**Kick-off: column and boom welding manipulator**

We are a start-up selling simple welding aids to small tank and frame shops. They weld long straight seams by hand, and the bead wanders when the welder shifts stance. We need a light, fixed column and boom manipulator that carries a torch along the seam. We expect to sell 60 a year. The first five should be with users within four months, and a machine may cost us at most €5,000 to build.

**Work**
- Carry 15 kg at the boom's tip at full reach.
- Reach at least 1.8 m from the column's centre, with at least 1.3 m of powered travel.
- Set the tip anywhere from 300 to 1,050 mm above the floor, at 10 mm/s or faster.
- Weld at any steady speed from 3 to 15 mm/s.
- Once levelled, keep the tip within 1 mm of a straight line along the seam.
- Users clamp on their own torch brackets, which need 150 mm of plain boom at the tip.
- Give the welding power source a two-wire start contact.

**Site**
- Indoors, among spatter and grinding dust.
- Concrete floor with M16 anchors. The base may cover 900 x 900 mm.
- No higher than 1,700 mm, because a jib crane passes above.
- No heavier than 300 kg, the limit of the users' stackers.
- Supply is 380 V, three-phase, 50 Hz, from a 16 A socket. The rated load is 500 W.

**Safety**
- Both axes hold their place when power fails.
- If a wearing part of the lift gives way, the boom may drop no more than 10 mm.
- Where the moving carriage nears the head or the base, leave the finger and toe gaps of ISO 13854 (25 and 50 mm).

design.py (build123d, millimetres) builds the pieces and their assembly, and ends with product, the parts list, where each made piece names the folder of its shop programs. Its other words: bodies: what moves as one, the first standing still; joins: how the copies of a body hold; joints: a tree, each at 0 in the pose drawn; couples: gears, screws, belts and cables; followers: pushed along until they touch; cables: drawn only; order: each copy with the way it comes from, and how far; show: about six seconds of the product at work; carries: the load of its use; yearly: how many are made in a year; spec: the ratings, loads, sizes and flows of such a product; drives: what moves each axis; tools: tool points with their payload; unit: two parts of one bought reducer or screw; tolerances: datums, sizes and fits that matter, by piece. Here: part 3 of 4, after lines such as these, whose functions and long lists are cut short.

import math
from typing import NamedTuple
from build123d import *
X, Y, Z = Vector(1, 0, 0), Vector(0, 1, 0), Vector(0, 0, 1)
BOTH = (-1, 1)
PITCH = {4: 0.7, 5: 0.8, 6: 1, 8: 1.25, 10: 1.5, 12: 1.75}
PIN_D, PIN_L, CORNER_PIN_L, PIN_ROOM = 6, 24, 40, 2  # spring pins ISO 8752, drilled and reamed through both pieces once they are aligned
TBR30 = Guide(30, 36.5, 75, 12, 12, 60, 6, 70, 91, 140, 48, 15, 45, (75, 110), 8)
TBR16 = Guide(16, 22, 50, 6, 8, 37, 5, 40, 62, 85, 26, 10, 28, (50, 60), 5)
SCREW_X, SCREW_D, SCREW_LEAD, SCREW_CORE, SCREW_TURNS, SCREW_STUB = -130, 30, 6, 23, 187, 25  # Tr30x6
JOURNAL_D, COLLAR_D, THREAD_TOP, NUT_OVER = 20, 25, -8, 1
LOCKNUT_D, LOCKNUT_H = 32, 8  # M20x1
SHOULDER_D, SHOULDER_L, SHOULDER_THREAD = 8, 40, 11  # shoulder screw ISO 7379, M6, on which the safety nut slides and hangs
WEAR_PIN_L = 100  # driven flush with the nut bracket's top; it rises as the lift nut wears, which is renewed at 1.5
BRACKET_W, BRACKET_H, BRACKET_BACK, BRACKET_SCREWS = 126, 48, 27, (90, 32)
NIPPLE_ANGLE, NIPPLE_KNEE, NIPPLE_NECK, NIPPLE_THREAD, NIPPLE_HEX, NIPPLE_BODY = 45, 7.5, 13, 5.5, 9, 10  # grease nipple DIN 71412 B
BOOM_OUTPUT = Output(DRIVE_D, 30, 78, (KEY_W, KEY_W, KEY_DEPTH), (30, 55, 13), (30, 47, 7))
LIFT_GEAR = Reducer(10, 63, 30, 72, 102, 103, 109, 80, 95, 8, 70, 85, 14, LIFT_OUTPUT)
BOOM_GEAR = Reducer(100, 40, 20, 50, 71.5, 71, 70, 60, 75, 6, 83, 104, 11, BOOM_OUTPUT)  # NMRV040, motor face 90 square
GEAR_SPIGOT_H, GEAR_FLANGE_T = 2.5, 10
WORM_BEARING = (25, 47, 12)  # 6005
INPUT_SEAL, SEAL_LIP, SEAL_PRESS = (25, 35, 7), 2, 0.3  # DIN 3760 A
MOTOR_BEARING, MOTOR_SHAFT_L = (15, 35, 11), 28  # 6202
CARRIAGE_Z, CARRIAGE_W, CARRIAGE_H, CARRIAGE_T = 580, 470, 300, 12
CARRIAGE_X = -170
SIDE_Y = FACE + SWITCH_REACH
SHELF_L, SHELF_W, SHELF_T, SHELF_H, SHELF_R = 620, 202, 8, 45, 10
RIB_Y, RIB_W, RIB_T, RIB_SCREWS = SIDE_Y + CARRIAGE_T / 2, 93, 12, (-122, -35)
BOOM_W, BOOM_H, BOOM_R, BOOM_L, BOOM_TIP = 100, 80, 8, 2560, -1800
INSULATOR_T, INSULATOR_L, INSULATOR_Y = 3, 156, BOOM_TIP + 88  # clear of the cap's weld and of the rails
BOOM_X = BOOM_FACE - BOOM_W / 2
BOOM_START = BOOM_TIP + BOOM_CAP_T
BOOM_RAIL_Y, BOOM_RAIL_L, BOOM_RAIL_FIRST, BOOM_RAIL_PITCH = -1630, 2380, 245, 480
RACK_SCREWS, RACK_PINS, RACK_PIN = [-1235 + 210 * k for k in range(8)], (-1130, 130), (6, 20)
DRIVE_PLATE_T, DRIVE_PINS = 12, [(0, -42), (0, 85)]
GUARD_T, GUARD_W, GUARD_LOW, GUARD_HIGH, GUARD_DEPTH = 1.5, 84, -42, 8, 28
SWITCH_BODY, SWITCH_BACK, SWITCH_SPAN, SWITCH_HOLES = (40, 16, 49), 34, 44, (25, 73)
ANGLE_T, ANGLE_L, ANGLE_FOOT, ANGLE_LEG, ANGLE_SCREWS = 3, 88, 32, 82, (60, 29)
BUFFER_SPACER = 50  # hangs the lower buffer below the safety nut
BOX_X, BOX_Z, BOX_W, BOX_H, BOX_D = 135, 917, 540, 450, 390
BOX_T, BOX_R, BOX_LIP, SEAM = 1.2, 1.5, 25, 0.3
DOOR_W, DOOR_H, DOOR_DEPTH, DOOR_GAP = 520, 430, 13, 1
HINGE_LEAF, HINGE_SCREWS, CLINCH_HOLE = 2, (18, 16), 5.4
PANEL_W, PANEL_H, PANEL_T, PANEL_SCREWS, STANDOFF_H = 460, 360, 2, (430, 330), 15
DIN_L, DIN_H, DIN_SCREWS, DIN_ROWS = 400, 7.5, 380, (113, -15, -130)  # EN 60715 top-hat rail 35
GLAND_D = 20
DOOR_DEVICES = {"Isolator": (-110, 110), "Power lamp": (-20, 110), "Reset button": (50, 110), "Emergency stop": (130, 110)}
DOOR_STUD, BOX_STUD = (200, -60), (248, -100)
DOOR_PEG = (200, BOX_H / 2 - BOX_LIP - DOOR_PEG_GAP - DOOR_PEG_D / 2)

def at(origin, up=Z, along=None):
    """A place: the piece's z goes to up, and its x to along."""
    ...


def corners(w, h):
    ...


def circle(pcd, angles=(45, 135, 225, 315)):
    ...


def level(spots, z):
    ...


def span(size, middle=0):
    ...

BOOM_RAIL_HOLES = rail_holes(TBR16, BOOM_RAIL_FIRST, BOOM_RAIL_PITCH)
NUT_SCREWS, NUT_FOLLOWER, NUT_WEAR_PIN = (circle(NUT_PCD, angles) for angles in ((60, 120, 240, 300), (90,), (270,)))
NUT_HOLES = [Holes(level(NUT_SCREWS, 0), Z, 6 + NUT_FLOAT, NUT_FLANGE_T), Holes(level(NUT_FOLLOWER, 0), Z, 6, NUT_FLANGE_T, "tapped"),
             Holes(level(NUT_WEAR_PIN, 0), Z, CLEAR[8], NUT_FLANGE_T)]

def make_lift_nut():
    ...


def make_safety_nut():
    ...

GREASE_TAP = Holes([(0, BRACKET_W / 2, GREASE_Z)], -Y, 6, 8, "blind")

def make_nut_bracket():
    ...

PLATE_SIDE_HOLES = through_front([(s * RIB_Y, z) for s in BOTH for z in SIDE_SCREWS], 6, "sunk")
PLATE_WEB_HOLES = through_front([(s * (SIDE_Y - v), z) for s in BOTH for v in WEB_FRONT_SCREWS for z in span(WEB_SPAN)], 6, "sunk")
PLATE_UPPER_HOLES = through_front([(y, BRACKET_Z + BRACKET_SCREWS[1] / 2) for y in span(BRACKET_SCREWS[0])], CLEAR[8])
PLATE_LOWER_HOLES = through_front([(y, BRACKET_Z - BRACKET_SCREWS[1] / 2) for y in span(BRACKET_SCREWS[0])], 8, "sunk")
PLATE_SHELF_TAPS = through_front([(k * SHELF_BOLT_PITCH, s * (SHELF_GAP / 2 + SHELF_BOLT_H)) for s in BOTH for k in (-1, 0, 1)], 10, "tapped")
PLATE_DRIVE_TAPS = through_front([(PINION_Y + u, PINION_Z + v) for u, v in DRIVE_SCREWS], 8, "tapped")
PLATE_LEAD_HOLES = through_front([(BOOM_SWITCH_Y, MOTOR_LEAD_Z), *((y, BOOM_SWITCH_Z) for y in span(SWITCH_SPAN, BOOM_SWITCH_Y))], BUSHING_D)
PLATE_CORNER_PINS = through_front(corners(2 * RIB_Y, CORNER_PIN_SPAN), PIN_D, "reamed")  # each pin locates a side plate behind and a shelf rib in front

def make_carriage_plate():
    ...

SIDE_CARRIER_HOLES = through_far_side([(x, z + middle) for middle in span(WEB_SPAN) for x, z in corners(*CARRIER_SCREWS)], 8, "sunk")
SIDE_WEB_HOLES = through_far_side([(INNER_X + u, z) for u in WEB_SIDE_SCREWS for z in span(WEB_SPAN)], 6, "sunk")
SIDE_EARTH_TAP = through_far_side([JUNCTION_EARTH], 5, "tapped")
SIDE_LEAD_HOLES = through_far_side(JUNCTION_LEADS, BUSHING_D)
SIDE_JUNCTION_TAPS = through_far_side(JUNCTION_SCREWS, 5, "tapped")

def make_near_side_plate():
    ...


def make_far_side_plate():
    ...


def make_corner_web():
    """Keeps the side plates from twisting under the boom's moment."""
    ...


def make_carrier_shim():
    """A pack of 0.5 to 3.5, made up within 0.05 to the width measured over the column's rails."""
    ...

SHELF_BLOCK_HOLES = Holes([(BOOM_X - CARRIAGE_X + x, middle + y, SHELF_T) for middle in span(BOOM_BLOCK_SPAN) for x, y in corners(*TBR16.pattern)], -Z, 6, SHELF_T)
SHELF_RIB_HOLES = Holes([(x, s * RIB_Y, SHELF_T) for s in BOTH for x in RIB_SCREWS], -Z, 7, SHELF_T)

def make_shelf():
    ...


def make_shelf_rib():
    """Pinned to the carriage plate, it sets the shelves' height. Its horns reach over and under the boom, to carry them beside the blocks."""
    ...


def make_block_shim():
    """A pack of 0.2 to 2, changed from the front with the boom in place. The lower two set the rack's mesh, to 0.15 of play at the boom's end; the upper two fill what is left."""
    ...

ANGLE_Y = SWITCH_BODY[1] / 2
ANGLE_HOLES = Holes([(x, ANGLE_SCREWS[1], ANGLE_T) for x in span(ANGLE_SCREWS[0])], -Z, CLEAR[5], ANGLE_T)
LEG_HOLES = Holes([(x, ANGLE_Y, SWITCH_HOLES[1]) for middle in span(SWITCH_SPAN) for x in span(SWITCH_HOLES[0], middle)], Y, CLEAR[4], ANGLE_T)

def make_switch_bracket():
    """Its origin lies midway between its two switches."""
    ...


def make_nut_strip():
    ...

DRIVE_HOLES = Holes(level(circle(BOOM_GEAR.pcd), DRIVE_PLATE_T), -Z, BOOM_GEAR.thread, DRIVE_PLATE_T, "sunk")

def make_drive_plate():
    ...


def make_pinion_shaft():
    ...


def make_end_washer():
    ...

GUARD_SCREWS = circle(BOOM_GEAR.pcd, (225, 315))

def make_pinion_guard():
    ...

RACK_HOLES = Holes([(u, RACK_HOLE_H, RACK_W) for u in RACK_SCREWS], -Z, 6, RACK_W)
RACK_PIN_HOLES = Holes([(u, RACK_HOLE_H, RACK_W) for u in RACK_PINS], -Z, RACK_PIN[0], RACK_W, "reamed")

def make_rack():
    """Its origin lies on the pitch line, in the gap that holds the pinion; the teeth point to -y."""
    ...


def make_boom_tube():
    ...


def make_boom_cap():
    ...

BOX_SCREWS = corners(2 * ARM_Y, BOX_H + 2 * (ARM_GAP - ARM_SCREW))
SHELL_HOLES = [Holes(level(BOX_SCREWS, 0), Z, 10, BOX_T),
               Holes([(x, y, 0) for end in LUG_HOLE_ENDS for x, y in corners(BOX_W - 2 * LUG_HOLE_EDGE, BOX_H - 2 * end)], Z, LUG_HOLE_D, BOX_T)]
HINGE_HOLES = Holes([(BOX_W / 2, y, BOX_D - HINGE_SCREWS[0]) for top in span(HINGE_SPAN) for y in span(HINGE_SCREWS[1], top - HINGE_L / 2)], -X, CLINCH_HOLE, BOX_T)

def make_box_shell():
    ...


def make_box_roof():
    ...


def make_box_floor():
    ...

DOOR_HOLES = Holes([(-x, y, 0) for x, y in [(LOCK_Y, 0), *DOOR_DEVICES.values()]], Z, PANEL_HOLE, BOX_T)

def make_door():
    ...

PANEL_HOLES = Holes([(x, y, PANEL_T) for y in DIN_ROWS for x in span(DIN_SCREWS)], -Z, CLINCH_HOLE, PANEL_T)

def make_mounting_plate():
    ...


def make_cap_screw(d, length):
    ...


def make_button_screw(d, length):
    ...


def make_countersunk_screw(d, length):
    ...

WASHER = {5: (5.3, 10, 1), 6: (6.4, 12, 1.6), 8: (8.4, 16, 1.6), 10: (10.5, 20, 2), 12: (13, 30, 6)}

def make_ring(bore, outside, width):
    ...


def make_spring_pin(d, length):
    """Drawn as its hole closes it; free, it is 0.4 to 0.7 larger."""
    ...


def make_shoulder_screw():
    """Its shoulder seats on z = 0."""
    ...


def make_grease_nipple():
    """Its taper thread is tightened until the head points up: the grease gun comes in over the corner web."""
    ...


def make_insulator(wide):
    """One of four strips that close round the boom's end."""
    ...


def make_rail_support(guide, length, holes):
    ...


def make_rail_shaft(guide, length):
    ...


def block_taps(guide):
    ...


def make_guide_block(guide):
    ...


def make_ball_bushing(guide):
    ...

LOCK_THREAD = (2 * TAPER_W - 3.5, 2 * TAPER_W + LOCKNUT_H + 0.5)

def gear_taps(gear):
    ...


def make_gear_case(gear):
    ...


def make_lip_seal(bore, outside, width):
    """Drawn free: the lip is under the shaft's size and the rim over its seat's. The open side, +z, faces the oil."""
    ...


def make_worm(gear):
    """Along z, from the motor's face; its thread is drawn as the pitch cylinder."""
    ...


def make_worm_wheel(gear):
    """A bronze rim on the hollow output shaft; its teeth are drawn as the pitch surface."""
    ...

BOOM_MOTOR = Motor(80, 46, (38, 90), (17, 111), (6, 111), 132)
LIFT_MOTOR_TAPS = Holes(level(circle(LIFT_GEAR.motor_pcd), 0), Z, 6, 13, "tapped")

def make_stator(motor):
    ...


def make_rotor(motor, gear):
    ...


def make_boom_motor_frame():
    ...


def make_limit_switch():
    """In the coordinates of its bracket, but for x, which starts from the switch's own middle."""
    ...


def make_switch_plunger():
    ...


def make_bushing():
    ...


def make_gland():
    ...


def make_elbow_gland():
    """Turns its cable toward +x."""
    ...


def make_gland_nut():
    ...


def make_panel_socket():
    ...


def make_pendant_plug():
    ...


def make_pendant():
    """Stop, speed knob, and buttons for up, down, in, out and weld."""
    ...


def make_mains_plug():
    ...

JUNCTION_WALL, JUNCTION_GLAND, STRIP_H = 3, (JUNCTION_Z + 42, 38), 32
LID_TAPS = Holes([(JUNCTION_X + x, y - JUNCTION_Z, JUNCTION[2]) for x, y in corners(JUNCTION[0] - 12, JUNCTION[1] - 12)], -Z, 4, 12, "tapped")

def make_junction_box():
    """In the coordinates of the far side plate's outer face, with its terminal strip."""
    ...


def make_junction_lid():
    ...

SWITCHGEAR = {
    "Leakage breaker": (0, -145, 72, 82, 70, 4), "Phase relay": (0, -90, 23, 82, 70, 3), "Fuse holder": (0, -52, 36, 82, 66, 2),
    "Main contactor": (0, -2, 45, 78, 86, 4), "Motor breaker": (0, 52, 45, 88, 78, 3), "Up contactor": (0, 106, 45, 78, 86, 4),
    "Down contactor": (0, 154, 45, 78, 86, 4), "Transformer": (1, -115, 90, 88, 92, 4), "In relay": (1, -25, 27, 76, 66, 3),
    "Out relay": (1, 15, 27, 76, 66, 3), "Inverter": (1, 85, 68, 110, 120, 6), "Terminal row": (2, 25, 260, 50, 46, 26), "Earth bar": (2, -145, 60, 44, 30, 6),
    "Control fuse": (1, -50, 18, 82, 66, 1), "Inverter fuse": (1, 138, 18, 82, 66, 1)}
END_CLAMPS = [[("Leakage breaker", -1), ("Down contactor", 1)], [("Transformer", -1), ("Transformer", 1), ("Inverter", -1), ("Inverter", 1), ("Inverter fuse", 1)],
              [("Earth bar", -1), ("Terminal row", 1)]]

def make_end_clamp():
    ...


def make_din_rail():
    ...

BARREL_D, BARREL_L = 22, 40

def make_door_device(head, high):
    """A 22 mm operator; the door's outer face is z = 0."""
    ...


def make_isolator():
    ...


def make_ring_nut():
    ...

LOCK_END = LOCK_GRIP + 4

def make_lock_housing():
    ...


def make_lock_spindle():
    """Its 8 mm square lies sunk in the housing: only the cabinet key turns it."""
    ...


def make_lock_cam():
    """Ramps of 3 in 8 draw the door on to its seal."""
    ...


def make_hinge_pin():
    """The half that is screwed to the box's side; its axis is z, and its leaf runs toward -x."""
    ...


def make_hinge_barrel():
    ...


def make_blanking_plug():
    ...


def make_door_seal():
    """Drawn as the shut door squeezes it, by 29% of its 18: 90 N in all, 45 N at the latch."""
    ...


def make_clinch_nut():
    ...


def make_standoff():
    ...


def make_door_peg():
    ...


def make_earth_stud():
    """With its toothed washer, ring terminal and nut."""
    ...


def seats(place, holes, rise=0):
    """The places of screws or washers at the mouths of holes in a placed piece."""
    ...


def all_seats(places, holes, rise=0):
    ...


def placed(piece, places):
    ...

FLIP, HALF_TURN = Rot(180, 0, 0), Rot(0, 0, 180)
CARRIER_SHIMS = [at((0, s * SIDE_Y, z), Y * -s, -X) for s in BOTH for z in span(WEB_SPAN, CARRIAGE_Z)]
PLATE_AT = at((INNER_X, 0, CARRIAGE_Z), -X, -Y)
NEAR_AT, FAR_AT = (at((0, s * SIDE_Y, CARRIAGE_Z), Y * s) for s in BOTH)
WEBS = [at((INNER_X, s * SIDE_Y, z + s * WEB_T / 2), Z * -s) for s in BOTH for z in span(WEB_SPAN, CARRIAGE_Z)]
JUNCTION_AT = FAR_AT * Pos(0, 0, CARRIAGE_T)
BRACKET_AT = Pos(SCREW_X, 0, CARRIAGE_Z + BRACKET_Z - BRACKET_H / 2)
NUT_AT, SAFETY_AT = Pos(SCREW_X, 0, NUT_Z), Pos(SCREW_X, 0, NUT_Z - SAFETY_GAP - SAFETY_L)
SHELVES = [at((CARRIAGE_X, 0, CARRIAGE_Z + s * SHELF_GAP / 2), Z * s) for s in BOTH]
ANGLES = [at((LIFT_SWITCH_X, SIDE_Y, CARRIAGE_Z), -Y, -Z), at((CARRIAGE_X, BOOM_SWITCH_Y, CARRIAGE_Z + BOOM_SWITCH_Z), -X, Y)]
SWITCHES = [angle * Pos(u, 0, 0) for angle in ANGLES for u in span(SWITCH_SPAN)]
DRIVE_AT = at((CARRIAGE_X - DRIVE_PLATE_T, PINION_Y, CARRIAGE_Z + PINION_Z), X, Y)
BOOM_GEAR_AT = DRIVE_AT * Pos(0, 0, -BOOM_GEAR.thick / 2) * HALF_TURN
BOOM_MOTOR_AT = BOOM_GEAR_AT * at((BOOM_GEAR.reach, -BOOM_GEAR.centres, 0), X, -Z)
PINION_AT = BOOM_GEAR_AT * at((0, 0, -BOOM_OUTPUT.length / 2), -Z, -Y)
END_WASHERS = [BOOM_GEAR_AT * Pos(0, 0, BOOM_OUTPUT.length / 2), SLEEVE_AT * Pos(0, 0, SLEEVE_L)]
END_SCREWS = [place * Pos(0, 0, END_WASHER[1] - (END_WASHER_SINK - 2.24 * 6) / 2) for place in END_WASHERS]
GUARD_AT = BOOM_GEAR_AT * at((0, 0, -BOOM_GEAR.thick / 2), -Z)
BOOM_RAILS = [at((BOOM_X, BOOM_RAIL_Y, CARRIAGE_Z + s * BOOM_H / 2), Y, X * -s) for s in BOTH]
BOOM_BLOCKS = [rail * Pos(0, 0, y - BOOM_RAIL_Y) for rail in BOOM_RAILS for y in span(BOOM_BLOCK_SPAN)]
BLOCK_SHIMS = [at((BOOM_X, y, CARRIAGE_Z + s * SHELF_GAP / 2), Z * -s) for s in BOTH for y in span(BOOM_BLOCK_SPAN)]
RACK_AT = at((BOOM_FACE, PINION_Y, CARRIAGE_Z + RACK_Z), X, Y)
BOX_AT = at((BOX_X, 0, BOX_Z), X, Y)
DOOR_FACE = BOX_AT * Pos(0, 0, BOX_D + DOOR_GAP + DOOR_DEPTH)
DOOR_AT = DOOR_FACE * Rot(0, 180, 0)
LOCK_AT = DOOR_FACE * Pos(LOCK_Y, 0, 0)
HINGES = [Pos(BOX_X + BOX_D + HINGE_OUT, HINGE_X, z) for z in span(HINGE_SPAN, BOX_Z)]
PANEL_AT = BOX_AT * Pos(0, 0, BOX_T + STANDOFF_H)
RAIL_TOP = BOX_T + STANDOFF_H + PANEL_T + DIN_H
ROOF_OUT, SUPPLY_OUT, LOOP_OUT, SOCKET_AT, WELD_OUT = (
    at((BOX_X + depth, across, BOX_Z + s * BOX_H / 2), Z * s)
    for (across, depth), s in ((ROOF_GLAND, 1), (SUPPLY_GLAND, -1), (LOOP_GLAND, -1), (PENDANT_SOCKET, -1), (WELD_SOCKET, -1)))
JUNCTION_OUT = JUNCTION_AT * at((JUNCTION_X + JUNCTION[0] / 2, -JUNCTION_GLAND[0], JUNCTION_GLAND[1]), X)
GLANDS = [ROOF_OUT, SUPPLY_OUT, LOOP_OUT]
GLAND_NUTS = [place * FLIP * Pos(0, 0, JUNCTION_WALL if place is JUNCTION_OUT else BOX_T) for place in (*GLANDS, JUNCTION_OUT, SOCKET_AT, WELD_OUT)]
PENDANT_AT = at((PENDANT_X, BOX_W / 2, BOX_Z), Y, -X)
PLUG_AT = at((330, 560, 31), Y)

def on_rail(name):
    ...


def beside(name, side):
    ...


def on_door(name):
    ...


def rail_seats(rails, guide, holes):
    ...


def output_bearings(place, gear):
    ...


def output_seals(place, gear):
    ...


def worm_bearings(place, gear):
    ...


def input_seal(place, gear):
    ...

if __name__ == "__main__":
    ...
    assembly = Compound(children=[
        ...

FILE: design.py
        *placed(make_carrier_shim(), CARRIER_SHIMS),  # Carrier shim
        PLATE_AT * make_carriage_plate(),  # Carriage plate-1
        NEAR_AT * make_near_side_plate(),  # Near side plate-1
        FAR_AT * make_far_side_plate(),  # Far side plate-1
        *placed(make_cap_screw(6, 16), seats(PLATE_AT, PLATE_SIDE_HOLES)),  # Corner screw
        *placed(make_spring_pin(PIN_D, CORNER_PIN_L), seats(PLATE_AT, PLATE_CORNER_PINS, -(CORNER_PIN_L + CARRIAGE_T) / 2)),  # Corner pin
        *placed(make_button_screw(8, 25), all_seats((NEAR_AT, FAR_AT), SIDE_CARRIER_HOLES)),  # Side screw
        BRACKET_AT * make_nut_bracket(),  # Nut bracket-1
        seats(BRACKET_AT, GREASE_TAP)[0] * make_grease_nipple(),  # Grease nipple-1
        *placed(make_cap_screw(8, 25), seats(PLATE_AT, PLATE_UPPER_HOLES)),  # Upper bracket screw
        *placed(make_button_screw(8, 20), seats(PLATE_AT, PLATE_LOWER_HOLES)),  # Lower bracket screw
        NUT_AT * make_lift_nut(),  # Lift nut-1
        *placed(make_cap_screw(6, 20), seats(NUT_AT, NUT_HOLES[0])),  # Nut flange screw
        seats(NUT_AT, NUT_HOLES[1])[0] * make_shoulder_screw(),  # Follower pin-1
        SAFETY_AT * make_safety_nut(),  # Safety nut-1
        BRACKET_AT * Pos(*NUT_WEAR_PIN[0], BRACKET_H - WEAR_PIN_L) * make_spring_pin(PIN_D, WEAR_PIN_L),  # Wear pin-1
        *placed(make_corner_web(), WEBS),  # Corner web
        *placed(make_cap_screw(6, 16), all_seats((NEAR_AT, FAR_AT), SIDE_WEB_HOLES) + seats(PLATE_AT, PLATE_WEB_HOLES)),  # Web screw
        *placed(make_shelf(), SHELVES),  # Shelf
        *placed(make_ring(*WASHER[10]), seats(PLATE_AT, PLATE_SHELF_TAPS, SHELF_T)),  # Shelf washer
        *placed(make_cap_screw(10, 20), seats(PLATE_AT, PLATE_SHELF_TAPS, SHELF_T + WASHER[10][2])),  # Shelf screw
        *placed(make_shelf_rib(), [at((CARRIAGE_X, s * RIB_Y - RIB_T / 2, CARRIAGE_Z), Y, Z) for s in BOTH]),  # Shelf rib
        *placed(make_button_screw(6, 20), all_seats(SHELVES, SHELF_RIB_HOLES)),  # Rib screw
        *placed(make_guide_block(TBR16), BOOM_BLOCKS),  # Boom guide block
        *placed(make_ball_bushing(TBR16), BOOM_BLOCKS),  # Boom ball bushing
        *placed(make_block_shim(), BLOCK_SHIMS),  # Block shim
        *placed(make_cap_screw(5, 16), all_seats(SHELVES, SHELF_BLOCK_HOLES)),  # Boom guide screw
        *placed(make_switch_bracket(), ANGLES),  # Switch bracket
        *placed(make_button_screw(5, 12), all_seats(ANGLES, ANGLE_HOLES)),  # Switch bracket screw, thread lock
        *placed(make_limit_switch(), SWITCHES),  # Limit switch
        *placed(make_switch_plunger(), SWITCHES),  # Roller plunger
        *placed(make_nut_strip(), [angle * at((0, ANGLE_Y + ANGLE_T, SWITCH_HOLES[1]), Y) for angle in ANGLES]),  # Nut strip
        *placed(make_cap_screw(4, 25), all_seats(ANGLES, LEG_HOLES, SWITCH_BODY[1])),  # Switch screw
        *placed(make_bushing(), [*seats(PLATE_AT, PLATE_LEAD_HOLES), *(seat * FLIP for seat in seats(FAR_AT, SIDE_LEAD_HOLES, -CARRIAGE_T))]),  # Grommet
        JUNCTION_AT * make_junction_box(),  # Junction box-1
        JUNCTION_AT * make_junction_lid(),  # Junction lid-1
        *placed(make_button_screw(4, 12), seats(JUNCTION_AT, LID_TAPS, JUNCTION_WALL)),  # Junction lid screw
        *placed(make_button_screw(5, 12), seats(FAR_AT, SIDE_JUNCTION_TAPS, JUNCTION_WALL)),  # Junction screw
        seats(FAR_AT, SIDE_EARTH_TAP)[0] * make_ring(*WASHER[5]),  # Earth washer-1
        seats(FAR_AT, SIDE_EARTH_TAP, WASHER[5][2])[0] * make_button_screw(5, 12),  # Earth screw-1

        DRIVE_AT * make_drive_plate(),  # Drive plate-1
        *placed(make_ring(*WASHER[8]), seats(PLATE_AT, PLATE_DRIVE_TAPS, DRIVE_PLATE_T)),  # Drive washer
        *placed(make_cap_screw(8, 25), seats(PLATE_AT, PLATE_DRIVE_TAPS, DRIVE_PLATE_T + WASHER[8][2])),  # Drive plate screw
        BOOM_GEAR_AT * make_gear_case(BOOM_GEAR),  # Boom reducer case-1
        BOOM_GEAR_AT * at((0, 0, 0), -Z, -Y) * make_worm_wheel(BOOM_GEAR),  # Boom worm wheel-1
        BOOM_MOTOR_AT * make_worm(BOOM_GEAR),  # Boom worm-1
        *placed(make_ring(*BOOM_OUTPUT.bearing), output_bearings(BOOM_GEAR_AT, BOOM_GEAR)),  # Boom output bearing
        *placed(make_lip_seal(*BOOM_OUTPUT.seal), output_seals(BOOM_GEAR_AT, BOOM_GEAR)),  # Boom output seal
        *placed(make_ring(*WORM_BEARING), worm_bearings(BOOM_GEAR_AT, BOOM_GEAR)),  # Boom worm bearing
        input_seal(BOOM_GEAR_AT, BOOM_GEAR) * make_lip_seal(*INPUT_SEAL),  # Boom input seal-1
        *placed(make_cap_screw(6, 16), seats(DRIVE_AT, DRIVE_HOLES)),  # Boom reducer screw
        BOOM_MOTOR_AT * make_boom_motor_frame(),  # Boom motor frame-1
        BOOM_MOTOR_AT * make_stator(BOOM_MOTOR),  # Boom stator-1
        BOOM_MOTOR_AT * make_rotor(BOOM_MOTOR, BOOM_GEAR),  # Boom rotor-1
        *placed(make_ring(*MOTOR_BEARING), [BOOM_MOTOR_AT * Pos(0, 0, z) for z in BOOM_MOTOR.seats]),  # Boom motor bearing
        *placed(make_cap_screw(6, 20), seats(BOOM_GEAR_AT, gear_taps(BOOM_GEAR)[2], GEAR_FLANGE_T)),  # Boom motor screw
        PINION_AT * make_pinion_shaft(),  # Pinion shaft-1
        *placed(make_end_washer(), END_WASHERS),  # End washer
        END_SCREWS[0] * make_countersunk_screw(6, 16),  # Pinion screw, thread lock-1
        GUARD_AT * make_pinion_guard(),  # Pinion guard-1
        *placed(make_button_screw(6, 12), [GUARD_AT * Pos(spot) for spot in level(GUARD_SCREWS, GUARD_T)]),  # Guard screw, thread lock

        Pos(BOOM_X, BOOM_START, CARRIAGE_Z) * make_boom_tube(),  # Boom tube-1
        *placed(make_boom_cap(), [at((BOOM_X, BOOM_START, CARRIAGE_Z), -Y), at((BOOM_X, BOOM_START + BOOM_L, CARRIAGE_Z), Y)]),  # Boom cap
        *placed(make_insulator(BOOM_W + 2 * INSULATOR_T), [at((BOOM_X, INSULATOR_Y, CARRIAGE_Z + s * BOOM_H / 2), Z * s) for s in BOTH]),  # Wide insulator
        *placed(make_insulator(BOOM_H), [at((BOOM_X + s * BOOM_W / 2, INSULATOR_Y, CARRIAGE_Z), X * s, Z) for s in BOTH]),  # Narrow insulator
        *placed(make_rail_support(TBR16, BOOM_RAIL_L, BOOM_RAIL_HOLES), BOOM_RAILS),  # Boom rail support
        *placed(make_rail_shaft(TBR16, BOOM_RAIL_L), BOOM_RAILS),  # Boom rail shaft
        *placed(make_cap_screw(5, 12), rail_seats(BOOM_RAILS, TBR16, BOOM_RAIL_HOLES)),  # Boom rail screw
        RACK_AT * make_rack(),  # Rack-1
        *placed(make_button_screw(5, 20), seats(RACK_AT, RACK_HOLES)),  # Rack screw
        *placed(make_spring_pin(*RACK_PIN), seats(RACK_AT, RACK_PIN_HOLES, -RACK_PIN[1])),  # Rack pin

        BOX_AT * make_box_shell(),  # Box shell-1
        at((BOX_X, 0, BOX_Z + BOX_H / 2), -Z, Y) * make_box_roof(),  # Box roof-1
        at((BOX_X, 0, BOX_Z - BOX_H / 2), Z, -Y) * make_box_floor(),  # Box floor-1
        *placed(make_blanking_plug(), [BOX_AT * Pos(spot) for spot in SHELL_HOLES[1].spots]),  # Blanking plug
        *placed(make_ring(*WASHER[8]), [BOX_AT * Pos(spot) for spot in level(BOX_SCREWS, BOX_T)]),  # Box washer
        *placed(make_cap_screw(8, 20), [BOX_AT * Pos(spot) for spot in level(BOX_SCREWS, BOX_T + WASHER[8][2])]),  # Box screw
        *placed(make_standoff(), [BOX_AT * Pos(spot) for spot in level(corners(*PANEL_SCREWS), BOX_T)]),  # Weld standoff
        *placed(make_earth_stud(), [BOX_AT * Pos(*BOX_STUD, BOX_T), DOOR_FACE * at((*DOOR_STUD, -BOX_T), -Z)]),  # Earth stud
        PANEL_AT * make_mounting_plate(),  # Mounting plate-1

        *placed(make_button_screw(6, 12), [PANEL_AT * Pos(spot) for spot in level(corners(*PANEL_SCREWS), PANEL_T)]),  # Mounting plate screw
        *placed(make_din_rail(), [PANEL_AT * Pos(0, y, PANEL_T) for y in DIN_ROWS]),  # DIN rail
        *placed(make_button_screw(4, 6), seats(PANEL_AT, PANEL_HOLES, 1)),  # DIN rail screw
        on_rail("Leakage breaker"),  # Leakage breaker-1
        on_rail("Phase relay"),  # Phase relay-1
        on_rail("Fuse holder"),  # Fuse holder-1
        on_rail("Control fuse"),  # Control fuse-1
        on_rail("Inverter fuse"),  # Inverter fuse-1
        *map(on_rail, ("Main contactor", "Up contactor", "Down contactor")),  # Contactor
        on_rail("Motor breaker"),  # Motor breaker-1
        on_rail("Transformer"),  # Transformer-1
        *map(on_rail, ("In relay", "Out relay")),  # Relay
        on_rail("Inverter"),  # Inverter-1
        on_rail("Terminal row"),  # Terminal row-1
        on_rail("Earth bar"),  # Earth bar-1
        *placed(make_end_clamp(), [beside(*end) for row in END_CLAMPS for end in row]),  # End clamp
        *placed(make_gland(), GLANDS),  # Cable gland
        JUNCTION_OUT * make_elbow_gland(),  # Elbow gland-1
        *placed(make_gland_nut(), GLAND_NUTS),  # Gland nut
        SOCKET_AT * make_panel_socket(),  # Pendant socket-1
        WELD_OUT * make_panel_socket(),  # Weld start socket-1
        SOCKET_AT * make_pendant_plug(),  # Pendant plug-1
        PENDANT_AT * make_pendant(),  # Pendant-1
        PLUG_AT * make_mains_plug(),  # Mains plug-1
        DOOR_AT * make_door(),  # Door-1
        DOOR_AT * Pos(0, 0, BOX_T) * make_door_seal(),  # Door seal-1
        DOOR_FACE * at((*DOOR_PEG, -BOX_T), -Z) * make_door_peg(),  # Door peg-1
        *placed(make_hinge_pin(), HINGES),  # Hinge pin
        *placed(make_clinch_nut(), [seat * FLIP for seat in seats(BOX_AT, HINGE_HOLES, -BOX_T) + seats(PANEL_AT, PANEL_HOLES, -PANEL_T)]),  # Clinch nut
        *placed(make_button_screw(4, 6), seats(BOX_AT, HINGE_HOLES, HINGE_LEAF)),  # Hinge screw
        *placed(make_hinge_barrel(), HINGES),  # Hinge barrel
        LOCK_AT * make_lock_housing(),  # Lock housing-1
        LOCK_AT * make_lock_spindle(),  # Lock spindle-1
        LOCK_AT * make_lock_cam(),  # Lock cam-1
        LOCK_AT * at((0, 0, -LOCK_END), -Z) * make_button_screw(4, 10),  # Cam screw, thread lock-1
        on_door("Isolator") * make_isolator(),  # Isolator-1
        on_door("Power lamp") * make_door_device(26, 13),  # Power lamp-1
        on_door("Reset button") * make_door_device(24, 14),  # Reset button-1
        on_door("Emergency stop") * make_door_device(40, 32),  # Emergency stop-1
        *placed(make_ring_nut(), [DOOR_AT * Pos(x, y, BOX_T) for x, y, _ in DOOR_HOLES.spots]),  # Ring nut
    ])


# ---- Product ----

def copies(name, last=1, first=1):
    return [f"{name}-{k}" for k in range(first, last + 1)]


def ones(*names):
    return [f"{name}-1" for name in names]


def made(name, material, finish, **more):
    return {name: {"folder": name.lower().replace(" ", "_"), "material": material, "finish": finish, **more}}


def bought(what, finish, material=None, grams=None, **more):
    facts = {"bought": what, "finish": finish, "material": material, "grams": grams, **more}
    return {word: value for word, value in facts.items() if value}


def thread(d, pitch, z0, z1, male=False):
    return {"male": male, "d": d, "pitch": pitch, "from": [0, 0, z0], "to": [0, 0, z1]}


def threads(*groups):
    return [{"male": False, "d": holes.d, "pitch": PITCH[holes.d], "from": list(spot), "to": list(Vector(spot) + holes.way * holes.depth)}
            for holes in groups for spot in holes.spots]


def put(names, way=None, travel=40, **more):
    return {"put": names, **({"from": list(way), "travel": travel} if way else {}), **more}


def group(name, steps, way, travel):
    """Built on the bench, then brought in."""
    return [{"group": name, "steps": steps}, put([f"@{name}"], way, travel)]


def joint(name, kind, on, place, **more):
    return {"name": name, "type": kind, "on": on, "moves": name, "at": list(place.position), "axis": list(place.z_axis.direction), **more}


BLUE, BLACK, GREY, SILVER, MOTOR_GREY = "#1668a6 paint", "#1d1b1a paint", "#c2c3be paint", "#cbc9c5 paint", "#a8a49e paint"
ANODISED = "#1d1b1a anodised aluminium"
S235, DC01, ALUMINIUM, STEEL, NYLON = "mild steel S235", "steel DC01", "aluminium 6061-T6", "steel C45", "PA6"
LIFT_REDUCER = "worm gear reducer 10:1, NMRV-P063, hollow output 25, input 71 B14"
BOOM_REDUCER = "worm gear reducer 100:1, NMRV040, self-locking, hollow output 18"
BRAKE_MOTOR = "three-phase brake motor 380 V 250 W 1400 rpm, B14, spring-applied brake 4 N m"
SMALL_MOTOR = "three-phase motor 220 V 90 W 1400 rpm, 90 mm frame"
LIMIT_SWITCH = "roller plunger limit switch 24 V, two staggered normally closed contacts, with lead"
LIFT_BLOCK = "open linear ball bearing block TBR30LUU, C 2.5 kN, C0 5.49 kN"
BOOM_BLOCK = "open linear ball bearing block TBR16LUU, C 1.23 kN, C0 2.35 kN"
TAPER_BEARING = "taper roller bearing 30204, 20 x 47 x 15.25"

# Standard parts: what they are, and how many
HARDWARE = {
    "Foot washer": ("heavy washer DIN 7349, 13 x 30 x 6", 8), "Foot bolt": ("ISO4017 M12x30", 8), "Column rail screw": ("ISO4762 M6x20", 20),
    "Striker screw": ("ISO4762 M4x10", 8), "End stop screw": ("ISO4762 M5x20", 4), "Head screw": ("ISO4762 M10x20", 4),
    "Housing screw": ("ISO4762 M8x20", 4), "Bearing cap screw, thread lock": ("ISO7380 M5x12", 4), "Lift reducer screw": ("ISO4762 M8x40", 4),
    "Lift motor bolt": ("ISO4017 M6x20", 4), "Carrier screw": ("ISO4762 M8x25", 16), "Corner screw": ("ISO4762 M6x16", 10),
    "Side screw": ("ISO7380 M8x25", 16), "Upper bracket screw": ("ISO4762 M8x25", 2), "Lower bracket screw": ("ISO7380 M8x20", 2),
    "Nut flange screw": ("ISO4762 M6x20", 4), "Web screw": ("ISO4762 M6x16", 16),
    "Shelf washer": ("ISO7089 M10", 6), "Shelf screw": ("ISO4762 M10x20", 6), "Rib screw": ("ISO7380 M6x20", 8),
    "Boom guide screw": ("ISO4762 M5x16", 16), "Switch bracket screw, thread lock": ("ISO7380 M5x12", 4), "Switch screw": ("ISO4762 M4x25", 8),
    "Junction screw": ("ISO7380 M5x12", 2), "Junction lid screw": ("ISO7380 M4x12", 4), "Drive washer": ("ISO7089 M8", 4),
    "Drive plate screw": ("ISO4762 M8x25", 4), "Boom reducer screw": ("ISO4762 M6x16", 4), "Boom motor screw": ("ISO4762 M6x20", 4),
    "Pinion screw, thread lock": ("ISO10642 M6x16", 1), "Guard screw, thread lock": ("ISO7380 M6x12", 2), "Boom rail screw": ("ISO4762 M5x12", 20),
    "Rack screw": ("ISO7380 M5x20", 8), "Rack pin": ("slotted spring pin ISO 8752, 6 x 20", 2), "Box washer": ("ISO7089 M8", 4), "Box screw": ("ISO4762 M8x20", 4),
    "Mounting plate screw": ("ISO7380 M6x12", 4), "DIN rail screw": ("ISO7380 M4x6", 6), "Cam screw, thread lock": ("ISO7380 M4x10", 1),
    "Clinch nut": ("CLINCH M4", 10), "Hinge screw": ("ISO7380 M4x6", 4), "Earth screw": ("ISO7380 M5x12", 1),
    "Earth washer": ("toothed lock washer with ring terminal, 5.3 x 10 x 1", 1), "Sleeve screw, thread lock": ("ISO10642 M6x16", 1),
    "Locating pin": ("slotted spring pin ISO 8752, 6 x 24", 10), "Corner pin": ("slotted spring pin ISO 8752, 6 x 40", 4), "Wear pin": ("slotted spring pin ISO 8752, 6 x 100", 1)}
BRIGHT = ("Foot washer", "Housing screw", "Lift motor bolt", "Wear pin", "Rack pin", "Box washer", "Mounting plate screw", "DIN rail screw")


def every(name):
    return copies(name, HARDWARE[name][1])


PIECES = {
    **made("Floor plate", S235, BLACK), **made("Foot flange", S235, BLUE), **made("Column tube", S235, BLUE), **made("Gusset", S235, BLUE),
    **made("Column cap", S235, BLUE), **made("Box arm", S235, BLUE), **made("Head plate", S235, BLUE),
    **made("Bearing housing", STEEL, "zinc steel"), **made("Bearing cap", STEEL, "zinc steel"),
    **made("Lift nut", "phosphor bronze", "bronze"), **made("Safety nut", "phosphor bronze", "bronze"),
    **made("Nut bracket", S235, "blackened steel"), **made("Carriage plate", ALUMINIUM, ANODISED), **made("Near side plate", ALUMINIUM, ANODISED),
    **made("Far side plate", ALUMINIUM, ANODISED), **made("Carrier", ALUMINIUM, ANODISED), **made("Shelf", S235, BLACK),
    **made("Shelf rib", S235, BLACK), **made("Corner web", ALUMINIUM, ANODISED), **made("End stop", S235, BLACK), **made("Striker", S235, "zinc steel"),
    **made("Switch bracket", DC01, BLACK), **made("Drive plate", S235, BLACK), **made("Pinion shaft", "alloy steel 42CrMo4", "blackened steel"),
    **made("End washer", STEEL, "blackened steel"), **made("Pinion guard", DC01, BLACK), **made("Rack", STEEL, "oiled steel"),
    **made("Boom tube", S235, BLUE), **made("Boom cap", S235, BLUE), **made("Box shell", DC01, GREY), **made("Box roof", DC01, GREY),
    **made("Box floor", DC01, GREY), **made("Door", DC01, GREY), **made("Mounting plate", "galvanised steel DX51D", "zinc steel"),
    **made("Rail seat", S235, BLUE), **made("Lower stop", S235, BLUE), **made("Drive sleeve", STEEL, "blackened steel"), **made("Box lug", S235, BLUE),
    **made("Block shim", "stainless steel 304", "stainless steel"), **made("Nut strip", S235, "blackened steel"),
    **made("Carrier shim", "stainless steel 304", "stainless steel"),
    **{name: bought(size, "zinc steel" if name in BRIGHT else "blackened steel") for name, (size, _) in HARDWARE.items()},
    "Column rail support": bought("supported round rail TBR30 x 1290, drilled to order", "#e6e5e0 anodised aluminium", "aluminium 6063-T6", 2930),
    "Column rail shaft": bought("supported round rail TBR30 x 1290, drilled to order", "chrome", "hardened shaft steel", 7150),
    "Boom rail support": bought("supported round rail TBR16 x 2380, drilled to order", "#e6e5e0 anodised aluminium", "aluminium 6063-T6", 2400),
    "Boom rail shaft": bought("supported round rail TBR16 x 2380, drilled to order", "chrome", "hardened shaft steel", 3760),
    "Lift guide block": bought(LIFT_BLOCK, "aluminium", "aluminium 6063-T6", 750, threads=threads(block_taps(TBR30))),
    "Lift ball bushing": bought(LIFT_BLOCK, "blackened steel", "bearing steel 100Cr6", 420),
    "Boom guide block": bought(BOOM_BLOCK, "aluminium", "aluminium 6063-T6", 180, threads=threads(block_taps(TBR16))),
    "Boom ball bushing": bought(BOOM_BLOCK, "blackened steel", "bearing steel 100Cr6", 110),
    "Buffer": bought("polyurethane buffer 20 x 10, 90 Shore A, with M6 stud", "black rubber", "TPU", 12, threads=[thread(6, 1, 0, -12, True)]),
    "Buffer spacer": bought("hexagon spacer M6 x 50, 10 across flats, male and female", "zinc steel", STEEL, 34,
                            threads=[thread(6, 1, 0, -12, True), thread(6, 1, BUFFER_SPACER, BUFFER_SPACER - 14)]),
    "Wide insulator": bought("polycarbonate strip 106 x 156 x 3, flame-retardant, cut to size", "black plastic", "PC V0", 60),
    "Narrow insulator": bought("polycarbonate strip 80 x 156 x 3, flame-retardant, cut to size", "black plastic", "PC V0", 45),
    "Head buffer": bought("polyurethane buffer 20 x 30, 90 Shore A, with M6 stud", "black rubber", "TPU", 20, threads=[thread(6, 1, 0, -12, True)]),
    "Follower pin": bought("shoulder screw ISO 7379, 8 x 40, M6 with locking patch", "blackened steel", "alloy steel 42CrMo4", 23, threads=[thread(6, 1, 0, -SHOULDER_THREAD, True)]),
    "Grease nipple": bought("grease nipple DIN 71412 B, 45 degrees, M6x1", "zinc steel", STEEL, 7, threads=[thread(6, 1, 0, -NIPPLE_THREAD, True)]),
    "Lead screw": bought("rolled lead screw Tr30x6 x 1245 with machined ends", "blackened steel", STEEL, 5300,
                         threads=[thread(JOURNAL_D, 1, *LOCK_THREAD, True)]),
    "Taper bearing cup": bought(TAPER_BEARING, "steel", "bearing steel 100Cr6", 45),
    "Taper bearing cone": bought(TAPER_BEARING, "steel", "bearing steel 100Cr6", 80),
    "Locknut": bought("self-locking slotted locknut M20x1", "zinc steel", STEEL, 25, threads=[thread(JOURNAL_D, 1, 0, LOCKNUT_H)]),
    "Bearing shim": bought("shim ring DIN 988, 37 x 47 x 0.5, thickness chosen to set the end play", "steel", "spring steel", 3),
    "Parallel key": bought("parallel key DIN 6885 A 6 x 6 x 40", "steel", STEEL, 11),
    "Sleeve key": bought("parallel key DIN 6885 A 8 x 7 x 40", "steel", STEEL, 17),
    "Lift reducer case": bought(LIFT_REDUCER, SILVER, "aluminium A380", 3100, threads=threads(*gear_taps(LIFT_GEAR))),
    "Lift worm wheel": bought(LIFT_REDUCER, "bronze", "phosphor bronze", 1550),
    "Lift worm": bought(LIFT_REDUCER, "steel", "case-hardening steel 16MnCr5", 850),
    "Boom reducer case": bought(BOOM_REDUCER, BLACK, "aluminium A380", 950, threads=threads(*gear_taps(BOOM_GEAR))),
    "Boom worm wheel": bought(BOOM_REDUCER, "bronze", "phosphor bronze", 650),
    "Boom worm": bought(BOOM_REDUCER, "steel", "case-hardening steel 16MnCr5", 320),
    **{f"{axis} {name}": bought(unit, finish, material, grams) for axis, unit, bearing, seal in (("Lift", LIFT_REDUCER, 245, 20), ("Boom", BOOM_REDUCER, 115, 12))
       for name, finish, material, grams in (("output bearing", "steel", "bearing steel 100Cr6", bearing), ("worm bearing", "steel", "bearing steel 100Cr6", 80),
                                             ("output seal", "black rubber", "rubber NBR", seal), ("input seal", "black rubber", "rubber NBR", 6))},
    "Lift motor frame": bought(BRAKE_MOTOR, MOTOR_GREY, "aluminium A380", 2300, threads=threads(LIFT_MOTOR_TAPS)),
    "Lift stator": bought(BRAKE_MOTOR, "copper", "electrical steel M400-50A", 2900),
    "Lift rotor": bought(BRAKE_MOTOR, "steel", STEEL, 1900),
    "Lift motor bearing": bought(BRAKE_MOTOR, "steel", "bearing steel 100Cr6", 45),
    "Lift brake": bought(BRAKE_MOTOR, "zinc steel", STEEL, 900),
    "Motor cowl": bought(BRAKE_MOTOR, MOTOR_GREY, "aluminium A380", 250),
    "Cowl end": bought(BRAKE_MOTOR, "#6f6a63 paint", "aluminium A380", 120),
    "Terminal box lid": bought(BRAKE_MOTOR, MOTOR_GREY, "aluminium A380", 150),
    "Boom motor frame": bought(SMALL_MOTOR, BLACK, "aluminium A380", 750),
    "Boom stator": bought(SMALL_MOTOR, "copper", "electrical steel M400-50A", 1500),
    "Boom rotor": bought(SMALL_MOTOR, "steel", STEEL, 850),
    "Boom motor bearing": bought(SMALL_MOTOR, "steel", "bearing steel 100Cr6", 45),
    "Limit switch": bought(LIMIT_SWITCH, "dark grey paint", "zinc", 130),
    "Roller plunger": bought(LIMIT_SWITCH, "steel", "stainless steel 304", 15),
    "Grommet": bought("push-in cable grommet for a 12 mm hole", "black rubber", "rubber EPDM", 1),
    "Junction box": bought("junction box 110 x 140 x 58 with 12-way terminal strip", "dark grey plastic", "PC V0", 220, threads=threads(LID_TAPS)),
    "Junction lid": bought("lid 110 x 140 of the junction box", "dark grey plastic", "PC V0", 55),
    "Weld standoff": bought("weld standoff M6, 12 x 15", GREY, S235, 10, threads=[thread(6, 1, STANDOFF_H, 2)]),
    "Door peg": bought("weld pin ISO 13918, 8 x 25", GREY, S235, 10),
    "Earth stud": bought("earth weld stud M6 with toothed washer, nut and ring terminal", "copper", S235, 8),
    "DIN rail": bought("top-hat rail EN 60715, 35 x 7.5 x 400", "zinc steel", DC01, 140),
    "Leakage breaker": bought("residual-current circuit breaker with overcurrent trip, 4 poles, 400 V 6 A curve C, 30 mA, with rail clip", "white plastic", "PA6 V0", 380),
    "Phase relay": bought("phase sequence relay 380 V, with rail clip", "light grey plastic", "PA6 V0", 90),
    "Fuse holder": bought("fuse holder, 2 poles, with two slow fuses 500 V 1 A, with rail clip", "white plastic", "PA6 V0", 120),
    "Control fuse": bought("fuse holder, 1 pole, with fuse 4 A, with rail clip", "white plastic", "PA6 V0", 60),
    "Inverter fuse": bought("fuse holder, 1 pole, with fuse 500 V 6 A, with rail clip", "white plastic", "PA6 V0", 60),
    "Contactor": bought("contactor, 4 poles with auxiliary contacts, 400 V 9 A, coil 24 V AC, with rail clip", "dark grey plastic", "PA6 V0", 320),
    "Motor breaker": bought("overload circuit breaker 0.63 to 1 A, with rail clip", "dark grey plastic", "PA6 V0", 260),
    "Transformer": bought("control transformer 380 V to 24 V, 100 VA, with rail clip", "#3a4a5c plastic", "PA6 V0", 1900),
    "Relay": bought("relay 24 V AC in its socket, with rail clip", "#d98a2b plastic", "PA6 V0", 80),
    "Inverter": bought("frequency inverter 220 V 200 W 1.6 A, with rail clip", "black plastic", "PC-ABS V0", 700),
    "Terminal row": bought("26 finger-safe terminal blocks 500 V 24 A, with rail clip", "grey plastic", "PA6 V0", 280),
    "Earth bar": bought("earth terminal bar, 6 screws with toothed lock washers, with rail clip", "#5a9e3a plastic", "brass C360", 70),
    "End clamp": bought("screw-on end clamp for a 35 mm rail", "grey plastic", "PA6 V0", 9),
    "Blanking plug": bought("snap-in blanking grommet for a 6 mm hole", "black rubber", "rubber EPDM", 0.2),
    "Weld start socket": bought("keyed panel socket 24 V, 2 poles, M20", "nickel", "zinc", 22, threads=[thread(GLAND_D, 1.5, 0, -12, True)]),
    "Cable gland": bought("cable gland M20x1.5 with strain relief", "#d8d5cc plastic", NYLON, 12, threads=[thread(GLAND_D, 1.5, 0, -9, True)]),
    "Elbow gland": bought("swept elbow cable gland M20x1.5 with strain relief", "black plastic", NYLON, 25, threads=[thread(GLAND_D, 1.5, 0, -9, True)]),
    "Gland nut": bought("gland locknut M20x1.5", "#d8d5cc plastic", NYLON, 3, threads=[thread(GLAND_D, 1.5, 0, 6)]),
    "Pendant socket": bought("keyed panel socket, 12 poles, M20", "nickel", "zinc", 25, threads=[thread(GLAND_D, 1.5, 0, -12, True), thread(GLAND_D, 1, 3, 12, True)]),
    "Pendant plug": bought("keyed plug, 12 poles, with coupling nut", "nickel", "zinc", 35, threads=[thread(GLAND_D, 1, 4, 12)]),
    "Pendant": bought("control pendant 24 V with emergency stop, five buttons, speed potentiometer and a 180 N pot magnet", "yellow plastic", "ABS", 520),
    "Mains plug": bought("mains plug IEC 60309, 400 V 16 A, 3P+N+E", "red plastic", NYLON, 170),
    "Door seal": bought("self-adhesive soft foam sealing strip 12 x 18, 4 kPa at 30% squeeze", "black rubber", "foam", 40),
    "Hinge pin": bought("screw-on pin half of a lift-off hinge 10 x 60", GREY, S235, 28),
    "Hinge barrel": bought("weld-on socket half of a lift-off hinge 10 x 60", GREY, S235, 14),
    "Lock housing": bought("quarter-turn cam latch 22 for an 8 mm square key", "chrome", "zinc", 35, threads=[thread(BARREL_D, 1.5, 0, -14, True)]),
    "Lock spindle": bought("quarter-turn cam latch 22 for an 8 mm square key", "chrome", "zinc", 28, threads=[thread(4, PITCH[4], 1.5 - LOCK_END, 12 - LOCK_END)]),
    "Lock cam": bought("ramped latch tongue 34 with an 8 mm square", "zinc steel", S235, 26),
    **{name: bought(what, finish, "PA6 V0", grams, threads=[thread(BARREL_D, 1.5, 0, -BARREL_L, True)]) for name, what, finish, grams in (
        ("Isolator", "main switch, 4 poles, 400 V 16 A, for a 22 mm hole", "#c0281e plastic", 130), ("Power lamp", "pilot lamp 24 V, 22 mm", "white plastic", 20),
        ("Reset button", "push button 24 V, 22 mm", "green plastic", 35), ("Emergency stop", "emergency stop button 24 V, normally closed, 22 mm", "red plastic", 55))},
    "Ring nut": bought("panel nut M22x1.5", "zinc steel", "zinc", 8, threads=[thread(BARREL_D, 1.5, 0, 5)]),
}


def reducer_case(axis):
    return [*ones(f"{axis} reducer case", f"{axis} input seal"), *(c for name in ("output bearing", "output seal", "worm bearing") for c in copies(f"{axis} {name}", 2))]


def motor_case(axis):
    return [*ones(f"{axis} motor frame", f"{axis} stator"), *copies(f"{axis} motor bearing", 2)]


LIMITS = {"up limit": "Striker-2", "down limit": "Striker-1", "in limit": "Striker-3", "out limit": "Striker-4"}
BODIES = {
    "frame": ["Floor plate-1"],
    "lift": [
        *ones("Carriage plate", "Near side plate", "Far side plate", "Nut bracket", "Grease nipple", "Lift nut", "Drive plate",
              "Pinion guard", "Junction box", "Junction lid", "Elbow gland", "Buffer", "Buffer spacer", "Head buffer", "Follower pin"), "Gland nut-4", *reducer_case("Boom"), *motor_case("Boom"),
        *(c for name in ("Lift guide block", "Lift ball bushing", "Carrier shim", "Boom guide block", "Boom ball bushing", "Limit switch", "Corner web", "Block shim")
          for c in copies(name, 4)),
        *(c for name in ("Shelf", "Shelf rib", "Switch bracket", "Nut strip", "Carrier") for c in copies(name, 2)), *copies("Grommet", 8), *copies("Locating pin", 8),
        *(c for name in ("Carrier screw", "Corner screw", "Side screw", "Upper bracket screw", "Lower bracket screw", "Nut flange screw", "Corner pin",
                         "Web screw", "Earth screw", "Earth washer",
                         "Shelf washer", "Shelf screw", "Rib screw", "Boom guide screw", "Switch bracket screw, thread lock", "Switch screw", "Junction screw",
                         "Junction lid screw", "Drive washer", "Drive plate screw", "Boom reducer screw", "Boom motor screw", "Guard screw, thread lock") for c in every(name))],
    "boom": [
        *ones("Boom tube", "Rack"), *(c for name in ("Boom cap", "Wide insulator", "Narrow insulator", "Boom rail support", "Boom rail shaft") for c in copies(name, 2)),
        *every("Boom rail screw"), *every("Rack screw"), *every("Rack pin"),
        *copies("Striker", 4, 3), *copies("Striker screw", 8, 5), *copies("End stop", 2), *every("End stop screw"), *copies("Buffer", 3, 2)],
    "lift screw": [*ones("Lead screw", "Locknut", "Parallel key", "Lift worm wheel", "Drive sleeve", "Sleeve key", "Sleeve screw, thread lock"), "End washer-2", *copies("Taper bearing cone", 2)],
    "safety nut": ones("Safety nut", "Wear pin"),
    "lift rotor": ones("Lift rotor", "Lift worm"),
    "pinion": [*ones("Pinion shaft", "End washer", "Pinion screw, thread lock", "Boom worm wheel"), "Parallel key-2"],
    "boom rotor": ones("Boom rotor", "Boom worm"),
    **{name: [f"Roller plunger-{k}"] for k, name in enumerate(LIMITS, 1)},
    "door": [*ones("Door", "Door seal", "Door peg", "Lock housing", *DOOR_DEVICES), "Earth stud-2", *copies("Hinge barrel", 2), *copies("Ring nut", 5)],
    "door latch": ones("Lock spindle", "Lock cam", "Cam screw, thread lock"),
}

# MIG fillets on column and boom, TIG corner seams on the box, studs by stud welding
WELDS = [
    ("Column tube-1", "Foot flange-1"), ("Column cap-1", "Column tube-1"), *((c, "Foot flange-1") for c in copies("Gusset", 4)),
    *((c, "Column tube-1") for c in copies("Gusset", 4) + copies("Box arm", 2) + copies("Box lug", 2) + copies("Rail seat", 2) + ones("Lower stop")),
    *((c, "Boom tube-1") for c in copies("Boom cap", 2)),
    *((c, "Box shell-1") for c in ones("Box roof", "Box floor", "Earth stud") + copies("Weld standoff", 4)),
    *((c, "Door-1") for c in ["Earth stud-2", "Door peg-1", *copies("Hinge barrel", 2)])]
# What each two of the locating pins and of the corner pins pass through
PINNED = {"Locating pin": [ones("Carriage plate", "Nut bracket"), ones("Carriage plate", "Drive plate"), ones("Near side plate", "Carrier"),
                           ["Far side plate-1", "Carrier-2"], ones("Head plate", "Column cap")],
          "Corner pin": [ones("Carriage plate", "Near side plate", "Shelf rib"), [*ones("Carriage plate", "Far side plate"), "Shelf rib-2"]]}
ON_RAILS = [[*ones("End clamp", "Leakage breaker", "Phase relay", "Fuse holder", "Contactor", "Motor breaker"), "Contactor-2", "Contactor-3", "End clamp-2"],
            ["End clamp-3", "Transformer-1", "End clamp-4", "Control fuse-1", "Relay-1", "Relay-2", "End clamp-5", "Inverter-1", "End clamp-6", "Inverter fuse-1", "End clamp-7"],
            ["End clamp-8", "Earth bar-1", "Terminal row-1", "End clamp-9"]]


def switch_pair(k, way):
    """Two switches go on their bracket, and the bracket on the carriage."""
    side = -ANGLES[k - 1].y_axis.direction
    steps = [put([f"Switch bracket-{k}"]), *(put([f"Limit switch-{n}", f"Roller plunger-{n}"], side) for n in (2 * k - 1, 2 * k)),
             put([f"Nut strip-{k}"], -side), put(copies("Switch screw", 4 * k, 4 * k - 3), side)]
    return [*group(f"switches {k}", steps, way, 60), put(copies("Switch bracket screw, thread lock", 2 * k, 2 * k - 1), way)]


def carrier(k, way):
    """Two blocks go on their carrier, lined up on a length of shaft, and the carrier into the carriage."""
    steps = [put([f"Carrier-{k}"]), *(put([f"Lift guide block-{n}", f"Lift ball bushing-{n}"], -way) for n in (2 * k - 1, 2 * k)),
             put(copies("Carrier screw", 8 * k, 8 * k - 7), way)]
    return [*group(f"carrier {k}", steps, X, 100), put(copies("Side screw", 8 * k, 8 * k - 7), way)]


def shelf(k, way):
    """A shelf is laid on the ends of the ribs, and screwed to them and to the carriage plate."""
    return [put([f"Shelf-{k}"], path=[list(way), [-220, 0, 0]]), put(copies("Rib screw", 4 * k, 4 * k - 3), way),
            *(put(copies(name, 3 * k, 3 * k - 2), -X) for name in ("Shelf washer", "Shelf screw"))]


def boom_blocks(*numbers):
    return [put([f"Boom guide block-{k}", f"Boom ball bushing-{k}"], Y, 1100) for k in numbers]


def strikers(k, way):
    return [put(copies("Striker", 2 * k, 2 * k - 1), way), put(copies("Striker screw", 4 * k, 4 * k - 3), way)]


def halves(name, count, way, travel=40):
    """The first half of the copies comes from one side, and the rest from the other."""
    return [put(copies(name, count // 2), -way, travel), put(copies(name, count, count // 2 + 1), way, travel)]


ORDER = [
    put(ones("Floor plate")),
    *group("column", [
        put(ones("Foot flange")), put(ones("Column tube"), Z), put(copies("Gusset", 4), Z), put(ones("Column cap"), Z), put(copies("Box arm", 2) + copies("Box lug", 2), X),
        *halves("Rail seat", 2, Y), put(ones("Lower stop"), -X)], Z, 60),
    put(every("Foot washer"), Z), put(every("Foot bolt"), Z),
    *(put([f"Column rail support-{k}", f"Column rail shaft-{k}"], Y * s) for k, s in enumerate(BOTH, 1)), *halves("Column rail screw", 20, Y),
    *group("carriage", [
        put(ones("Carriage plate")), put(ones("Nut bracket"), X), put(every("Upper bracket screw") + every("Lower bracket screw"), -X), put(copies("Locating pin", 2), -X),
        put(ones("Lift nut"), -Z, 60), put(every("Nut flange screw")[::2], -Z),  # finger-tight
        put(ones("Safety nut"), -Z), put(ones("Follower pin"), -Z, 60), put(ones("Wear pin"), -Z, 110), put(ones("Grease nipple"), Y),
        put(ones("Buffer spacer"), -Z, 20), put(ones("Buffer"), -Z, 20), put(ones("Head buffer"), Z, 20),
        put(ones("Near side plate", "Far side plate"), X), put(every("Corner screw"), -X), put(every("Corner pin"), -X),
        put(copies("Corner web", 4), X, 200), put(copies("Web screw", 16, 9), -X), *halves("Web screw", 8, Y),
        put(copies("Grommet", 3), -X), put(copies("Grommet", 8, 4), -Y), *switch_pair(1, -Y), *switch_pair(2, -X),
        put(ones("Junction box"), Y), put(every("Junction screw") + every("Earth washer"), Y, 70), put(every("Earth screw"), Y, 70), put(ones("Elbow gland"), X),
        put(["Gland nut-4"], path=[[-12, 0, 0], [0, 60, 0]]), put(ones("Junction lid"), Y), put(every("Junction lid screw"), Y),
        *group("boom drive", [
            put([*reducer_case("Boom"), *ones("Boom worm", "Boom worm wheel")]),
            *group("pinion", [put(ones("Pinion shaft")), put(["Parallel key-2"], Z, 20)], -X, 100),
            put(ones("End washer"), X), put(every("Pinion screw, thread lock"), X), put(ones("Pinion guard"), -X, 60), put(every("Guard screw, thread lock"), -X),
            put(ones("Drive plate"), X), put(every("Boom reducer screw"), X),
            put([*motor_case("Boom"), "Boom rotor-1"], -Y, 50), put(every("Boom motor screw"), -Y)], -X, 150),
        put(every("Drive washer"), -X, 120), put(every("Drive plate screw"), -X, 120), put(["Locating pin-3"], X), put(["Locating pin-4"], -X, 120),
        put(copies("Shelf rib", 2), -X), *shelf(1, -Z), *carrier(1, -Y), *carrier(2, Y)], Z, 1000),  # down the rails from above, with the side screws slack
    put(copies("Carrier shim", 4), X, 60), put(copies("Locating pin", 6, 5), -Y), put(copies("Locating pin", 8, 7), Y), *strikers(1, Y),
    put(ones("Lead screw"), Z, 90 * SCREW_LEAD, lead=SCREW_LEAD, at=[SCREW_X, 0, 0]),
    put(ones("Head plate"), Z, 150), put(every("Head screw"), Z), put(ones("Bearing housing"), Z, 150), put(every("Housing screw"), Z),
    *(put([f"Taper bearing cup-{k}", f"Taper bearing cone-{k}"], Z, 150) for k in (1, 2)),
    put(ones("Locknut", "Bearing shim"), Z, 120), put(ones("Bearing cap"), Z, 120), put(every("Bearing cap screw, thread lock"), Z),
    put(copies("Locating pin", 10, 9), Z), put(every("Nut flange screw")[1::2], -Z, CARRIAGE_H),  # the nut has found the screw: all four are tightened through the safety nut
    put(ones("Drive sleeve"), Z, 60), put(ones("Parallel key"), X, 20), put(ones("Sleeve key"), -X, 20),
    put([*reducer_case("Lift"), *ones("Lift worm", "Lift worm wheel")], Z, 120), put(every("Lift reducer screw"), -Z, 70),
    put(["End washer-2"], Z), put(every("Sleeve screw, thread lock"), Z),
    put([*motor_case("Lift"), *ones("Lift rotor", "Lift brake", "Motor cowl", "Cowl end", "Terminal box lid")], X, 120),
    *(put([bolt], path=[[-22, 0, 0], [0, math.copysign(200, y), 0]]) for bolt, (y, _) in zip(every("Lift motor bolt"), circle(LIFT_GEAR.motor_pcd))),
    {"group": "boom", "steps": [
        put(ones("Boom tube")), *halves("Boom cap", 2, Y), *halves("Narrow insulator", 2, X), *halves("Wide insulator", 2, Z),
        *(put([f"Boom rail support-{k}", f"Boom rail shaft-{k}"], Z * s) for k, s in enumerate(BOTH, 1)), *halves("Boom rail screw", 20, Z),
        put(ones("Rack"), X), put(every("Rack screw"), X), put(every("Rack pin"), X), *strikers(2, X),
        put(copies("End stop", 2), X), put(every("End stop screw"), X), put(["Buffer-2"], Y, 20), put(["Buffer-3"], -Y, 20), *boom_blocks(1, 2)]},
    put(copies("Block shim", 2), Z, 20), put(["@boom"], path=[[0, 0, 3], [-200, 0, 0]]), put(copies("Boom guide screw", 8), -Z),  # the slung boom is set down on the lower shelf
    *boom_blocks(3, 4), put(copies("Block shim", 4, 3), Z), *shelf(2, Z), put(copies("Boom guide screw", 16, 9), Z),
    *group("control box", [
        put(ones("Box shell")), put([*copies("Weld standoff", 4), "Earth stud-1"], X), put(ones("Box roof"), Z), put(ones("Box floor"), -Z),
        put(copies("Clinch nut", 4), path=[[0, -40, 0], [60, 0, 0]]), put(copies("Blanking plug", 8), -X)], X, 150),
    *(put([f"{name}-{k}"], path=[[40, 0, 0], [0, 0, -z / 2], [BOX_D, 0, 0]]) for name in ("Box washer", "Box screw") for k, (_, z) in enumerate(BOX_SCREWS, 1)),
    *group("panel", [
        put(ones("Mounting plate")), put(copies("Clinch nut", 10, 5), -X), put(copies("DIN rail", 3), X), put(every("DIN rail screw"), X),
        *(put([c], Y, 420) for row in ON_RAILS for c in row)], X, 420),
    put(every("Mounting plate screw"), X, 420),
    put(["Cable gland-1"], Z), put(["Cable gland-2", "Cable gland-3", "Pendant socket-1", "Weld start socket-1"], -Z),
    put(["Gland nut-1"], path=[[0, 0, -40], [BOX_D, 0, 0]]), put(["Gland nut-2", "Gland nut-3", "Gland nut-5", "Gland nut-6"], path=[[0, 0, 40], [BOX_D, 0, 0]]),
    {"group": "door leaf", "steps": [
        put(ones("Door")), put(["Earth stud-2", "Door peg-1"], -X), put(copies("Hinge barrel", 2), Y), put(ones("Door seal"), -X),
        put(ones("Lock housing", "Lock spindle"), X), put(ones(*DOOR_DEVICES), X, 60), put(copies("Ring nut", 5), -X, 50),
        put(ones("Lock cam"), -X), put(ones("Cam screw, thread lock"), -X)]},
    put(["@door leaf"], path=[[0, 15, 0], [100, 0, 0]]), put(copies("Hinge pin", 2), -Z), put(every("Hinge screw"), Y),
    put(ones("Pendant"), Y), put(ones("Pendant plug"), -Z), put(ones("Mains plug"), Z),
]


def cable(d, finish, radius, *route):
    """A cable along straight runs with rounded corners. A body's name in the route holds for the points after it."""
    points = []
    for item in route:
        if isinstance(item, str):
            body = item
        else:
            points.append((body, Vector(item)))
    ways = [(b - a).normalized() for (_, a), (_, b) in zip(points, points[1:])]
    through = [(*points[0], ways[0])]
    for (body, corner), before, after in zip(points[1:], ways, ways[1:]):
        back = radius * math.tan(math.radians(before.get_angle(after)) / 2)
        through += [(body, corner - before * back, before), (body, corner + after * back, after)][back < 0.5:]
    through.append((*points[-1], ways[-1]))
    return {"d": d, "finish": finish, "through": [[body, [round(v, 1) for v in point], [round(v, 3) for v in way]] for body, point, way in through]}


def in_box(across, up, depth):
    return Vector(BOX_X + depth, across, BOX_Z + up)


def terminal(name, side, offset, depth):
    """A terminal on the top (1) or bottom (-1) of a device."""
    row, along, _, high, *_ = SWITCHGEAR[name]
    return in_box(along + offset, DIN_ROWS[row] + side * high / 2, depth)


def link(kind, start, end, depth, *lanes):
    """A loom in the panel; it runs across at the heights of the lanes, and changes between two of them at the place between."""
    a, b = terminal(*start, depth), terminal(*end, depth)
    stations = [a.Y, *lanes[1::2], b.Y]
    bends = [in_box(across, up, depth) for k, up in enumerate(lanes[::2]) for across in stations[k:k + 2]]
    return cable(*kind, "frame", a, *bends, b)


def row_front(across):
    return in_box(across, DIN_ROWS[2], RAIL_TOP + SWITCHGEAR["Terminal row"][4])


def behind_door(name, offset=0, back=0):
    across, up = DOOR_DEVICES[name]
    return in_box(across + offset, up, BOX_D + DOOR_GAP + DOOR_DEPTH - BARREL_L - back)


def door_loom(kind, lead, across, name, offset, back):
    """From the panel through a hanging loop beside the hinges to a device in the door."""
    up, depth = lead[-1].Z - BOX_Z, behind_door(name, 0, back).X - BOX_X
    top = DOOR_DEVICES[name][1]
    return cable(*kind, "frame", *lead, in_box(across, up, lead[-1].X - BOX_X), in_box(across, 40, lead[-1].X - BOX_X), in_box(across, 40, depth - 60), in_box(across, -110, depth - 60),
                 "door", in_box(across, -110, depth), in_box(across, top, depth), behind_door(name, offset, back), behind_door(name, offset))


POWER, CONTROL, EARTH = (4, "black plastic", 14), (3, "red plastic", 10.5), (3, "#8fb82e plastic", 10.5)
CORD, LEAD = (10, "#d6cfc0 rubber", 45), (4.5, "black rubber", 15)
STRIP_Y, STRIP_LOW, STRIP_HIGH = SIDE_Y + CARRIAGE_T + STRIP_H - 7, *span(10, CARRIAGE_Z)
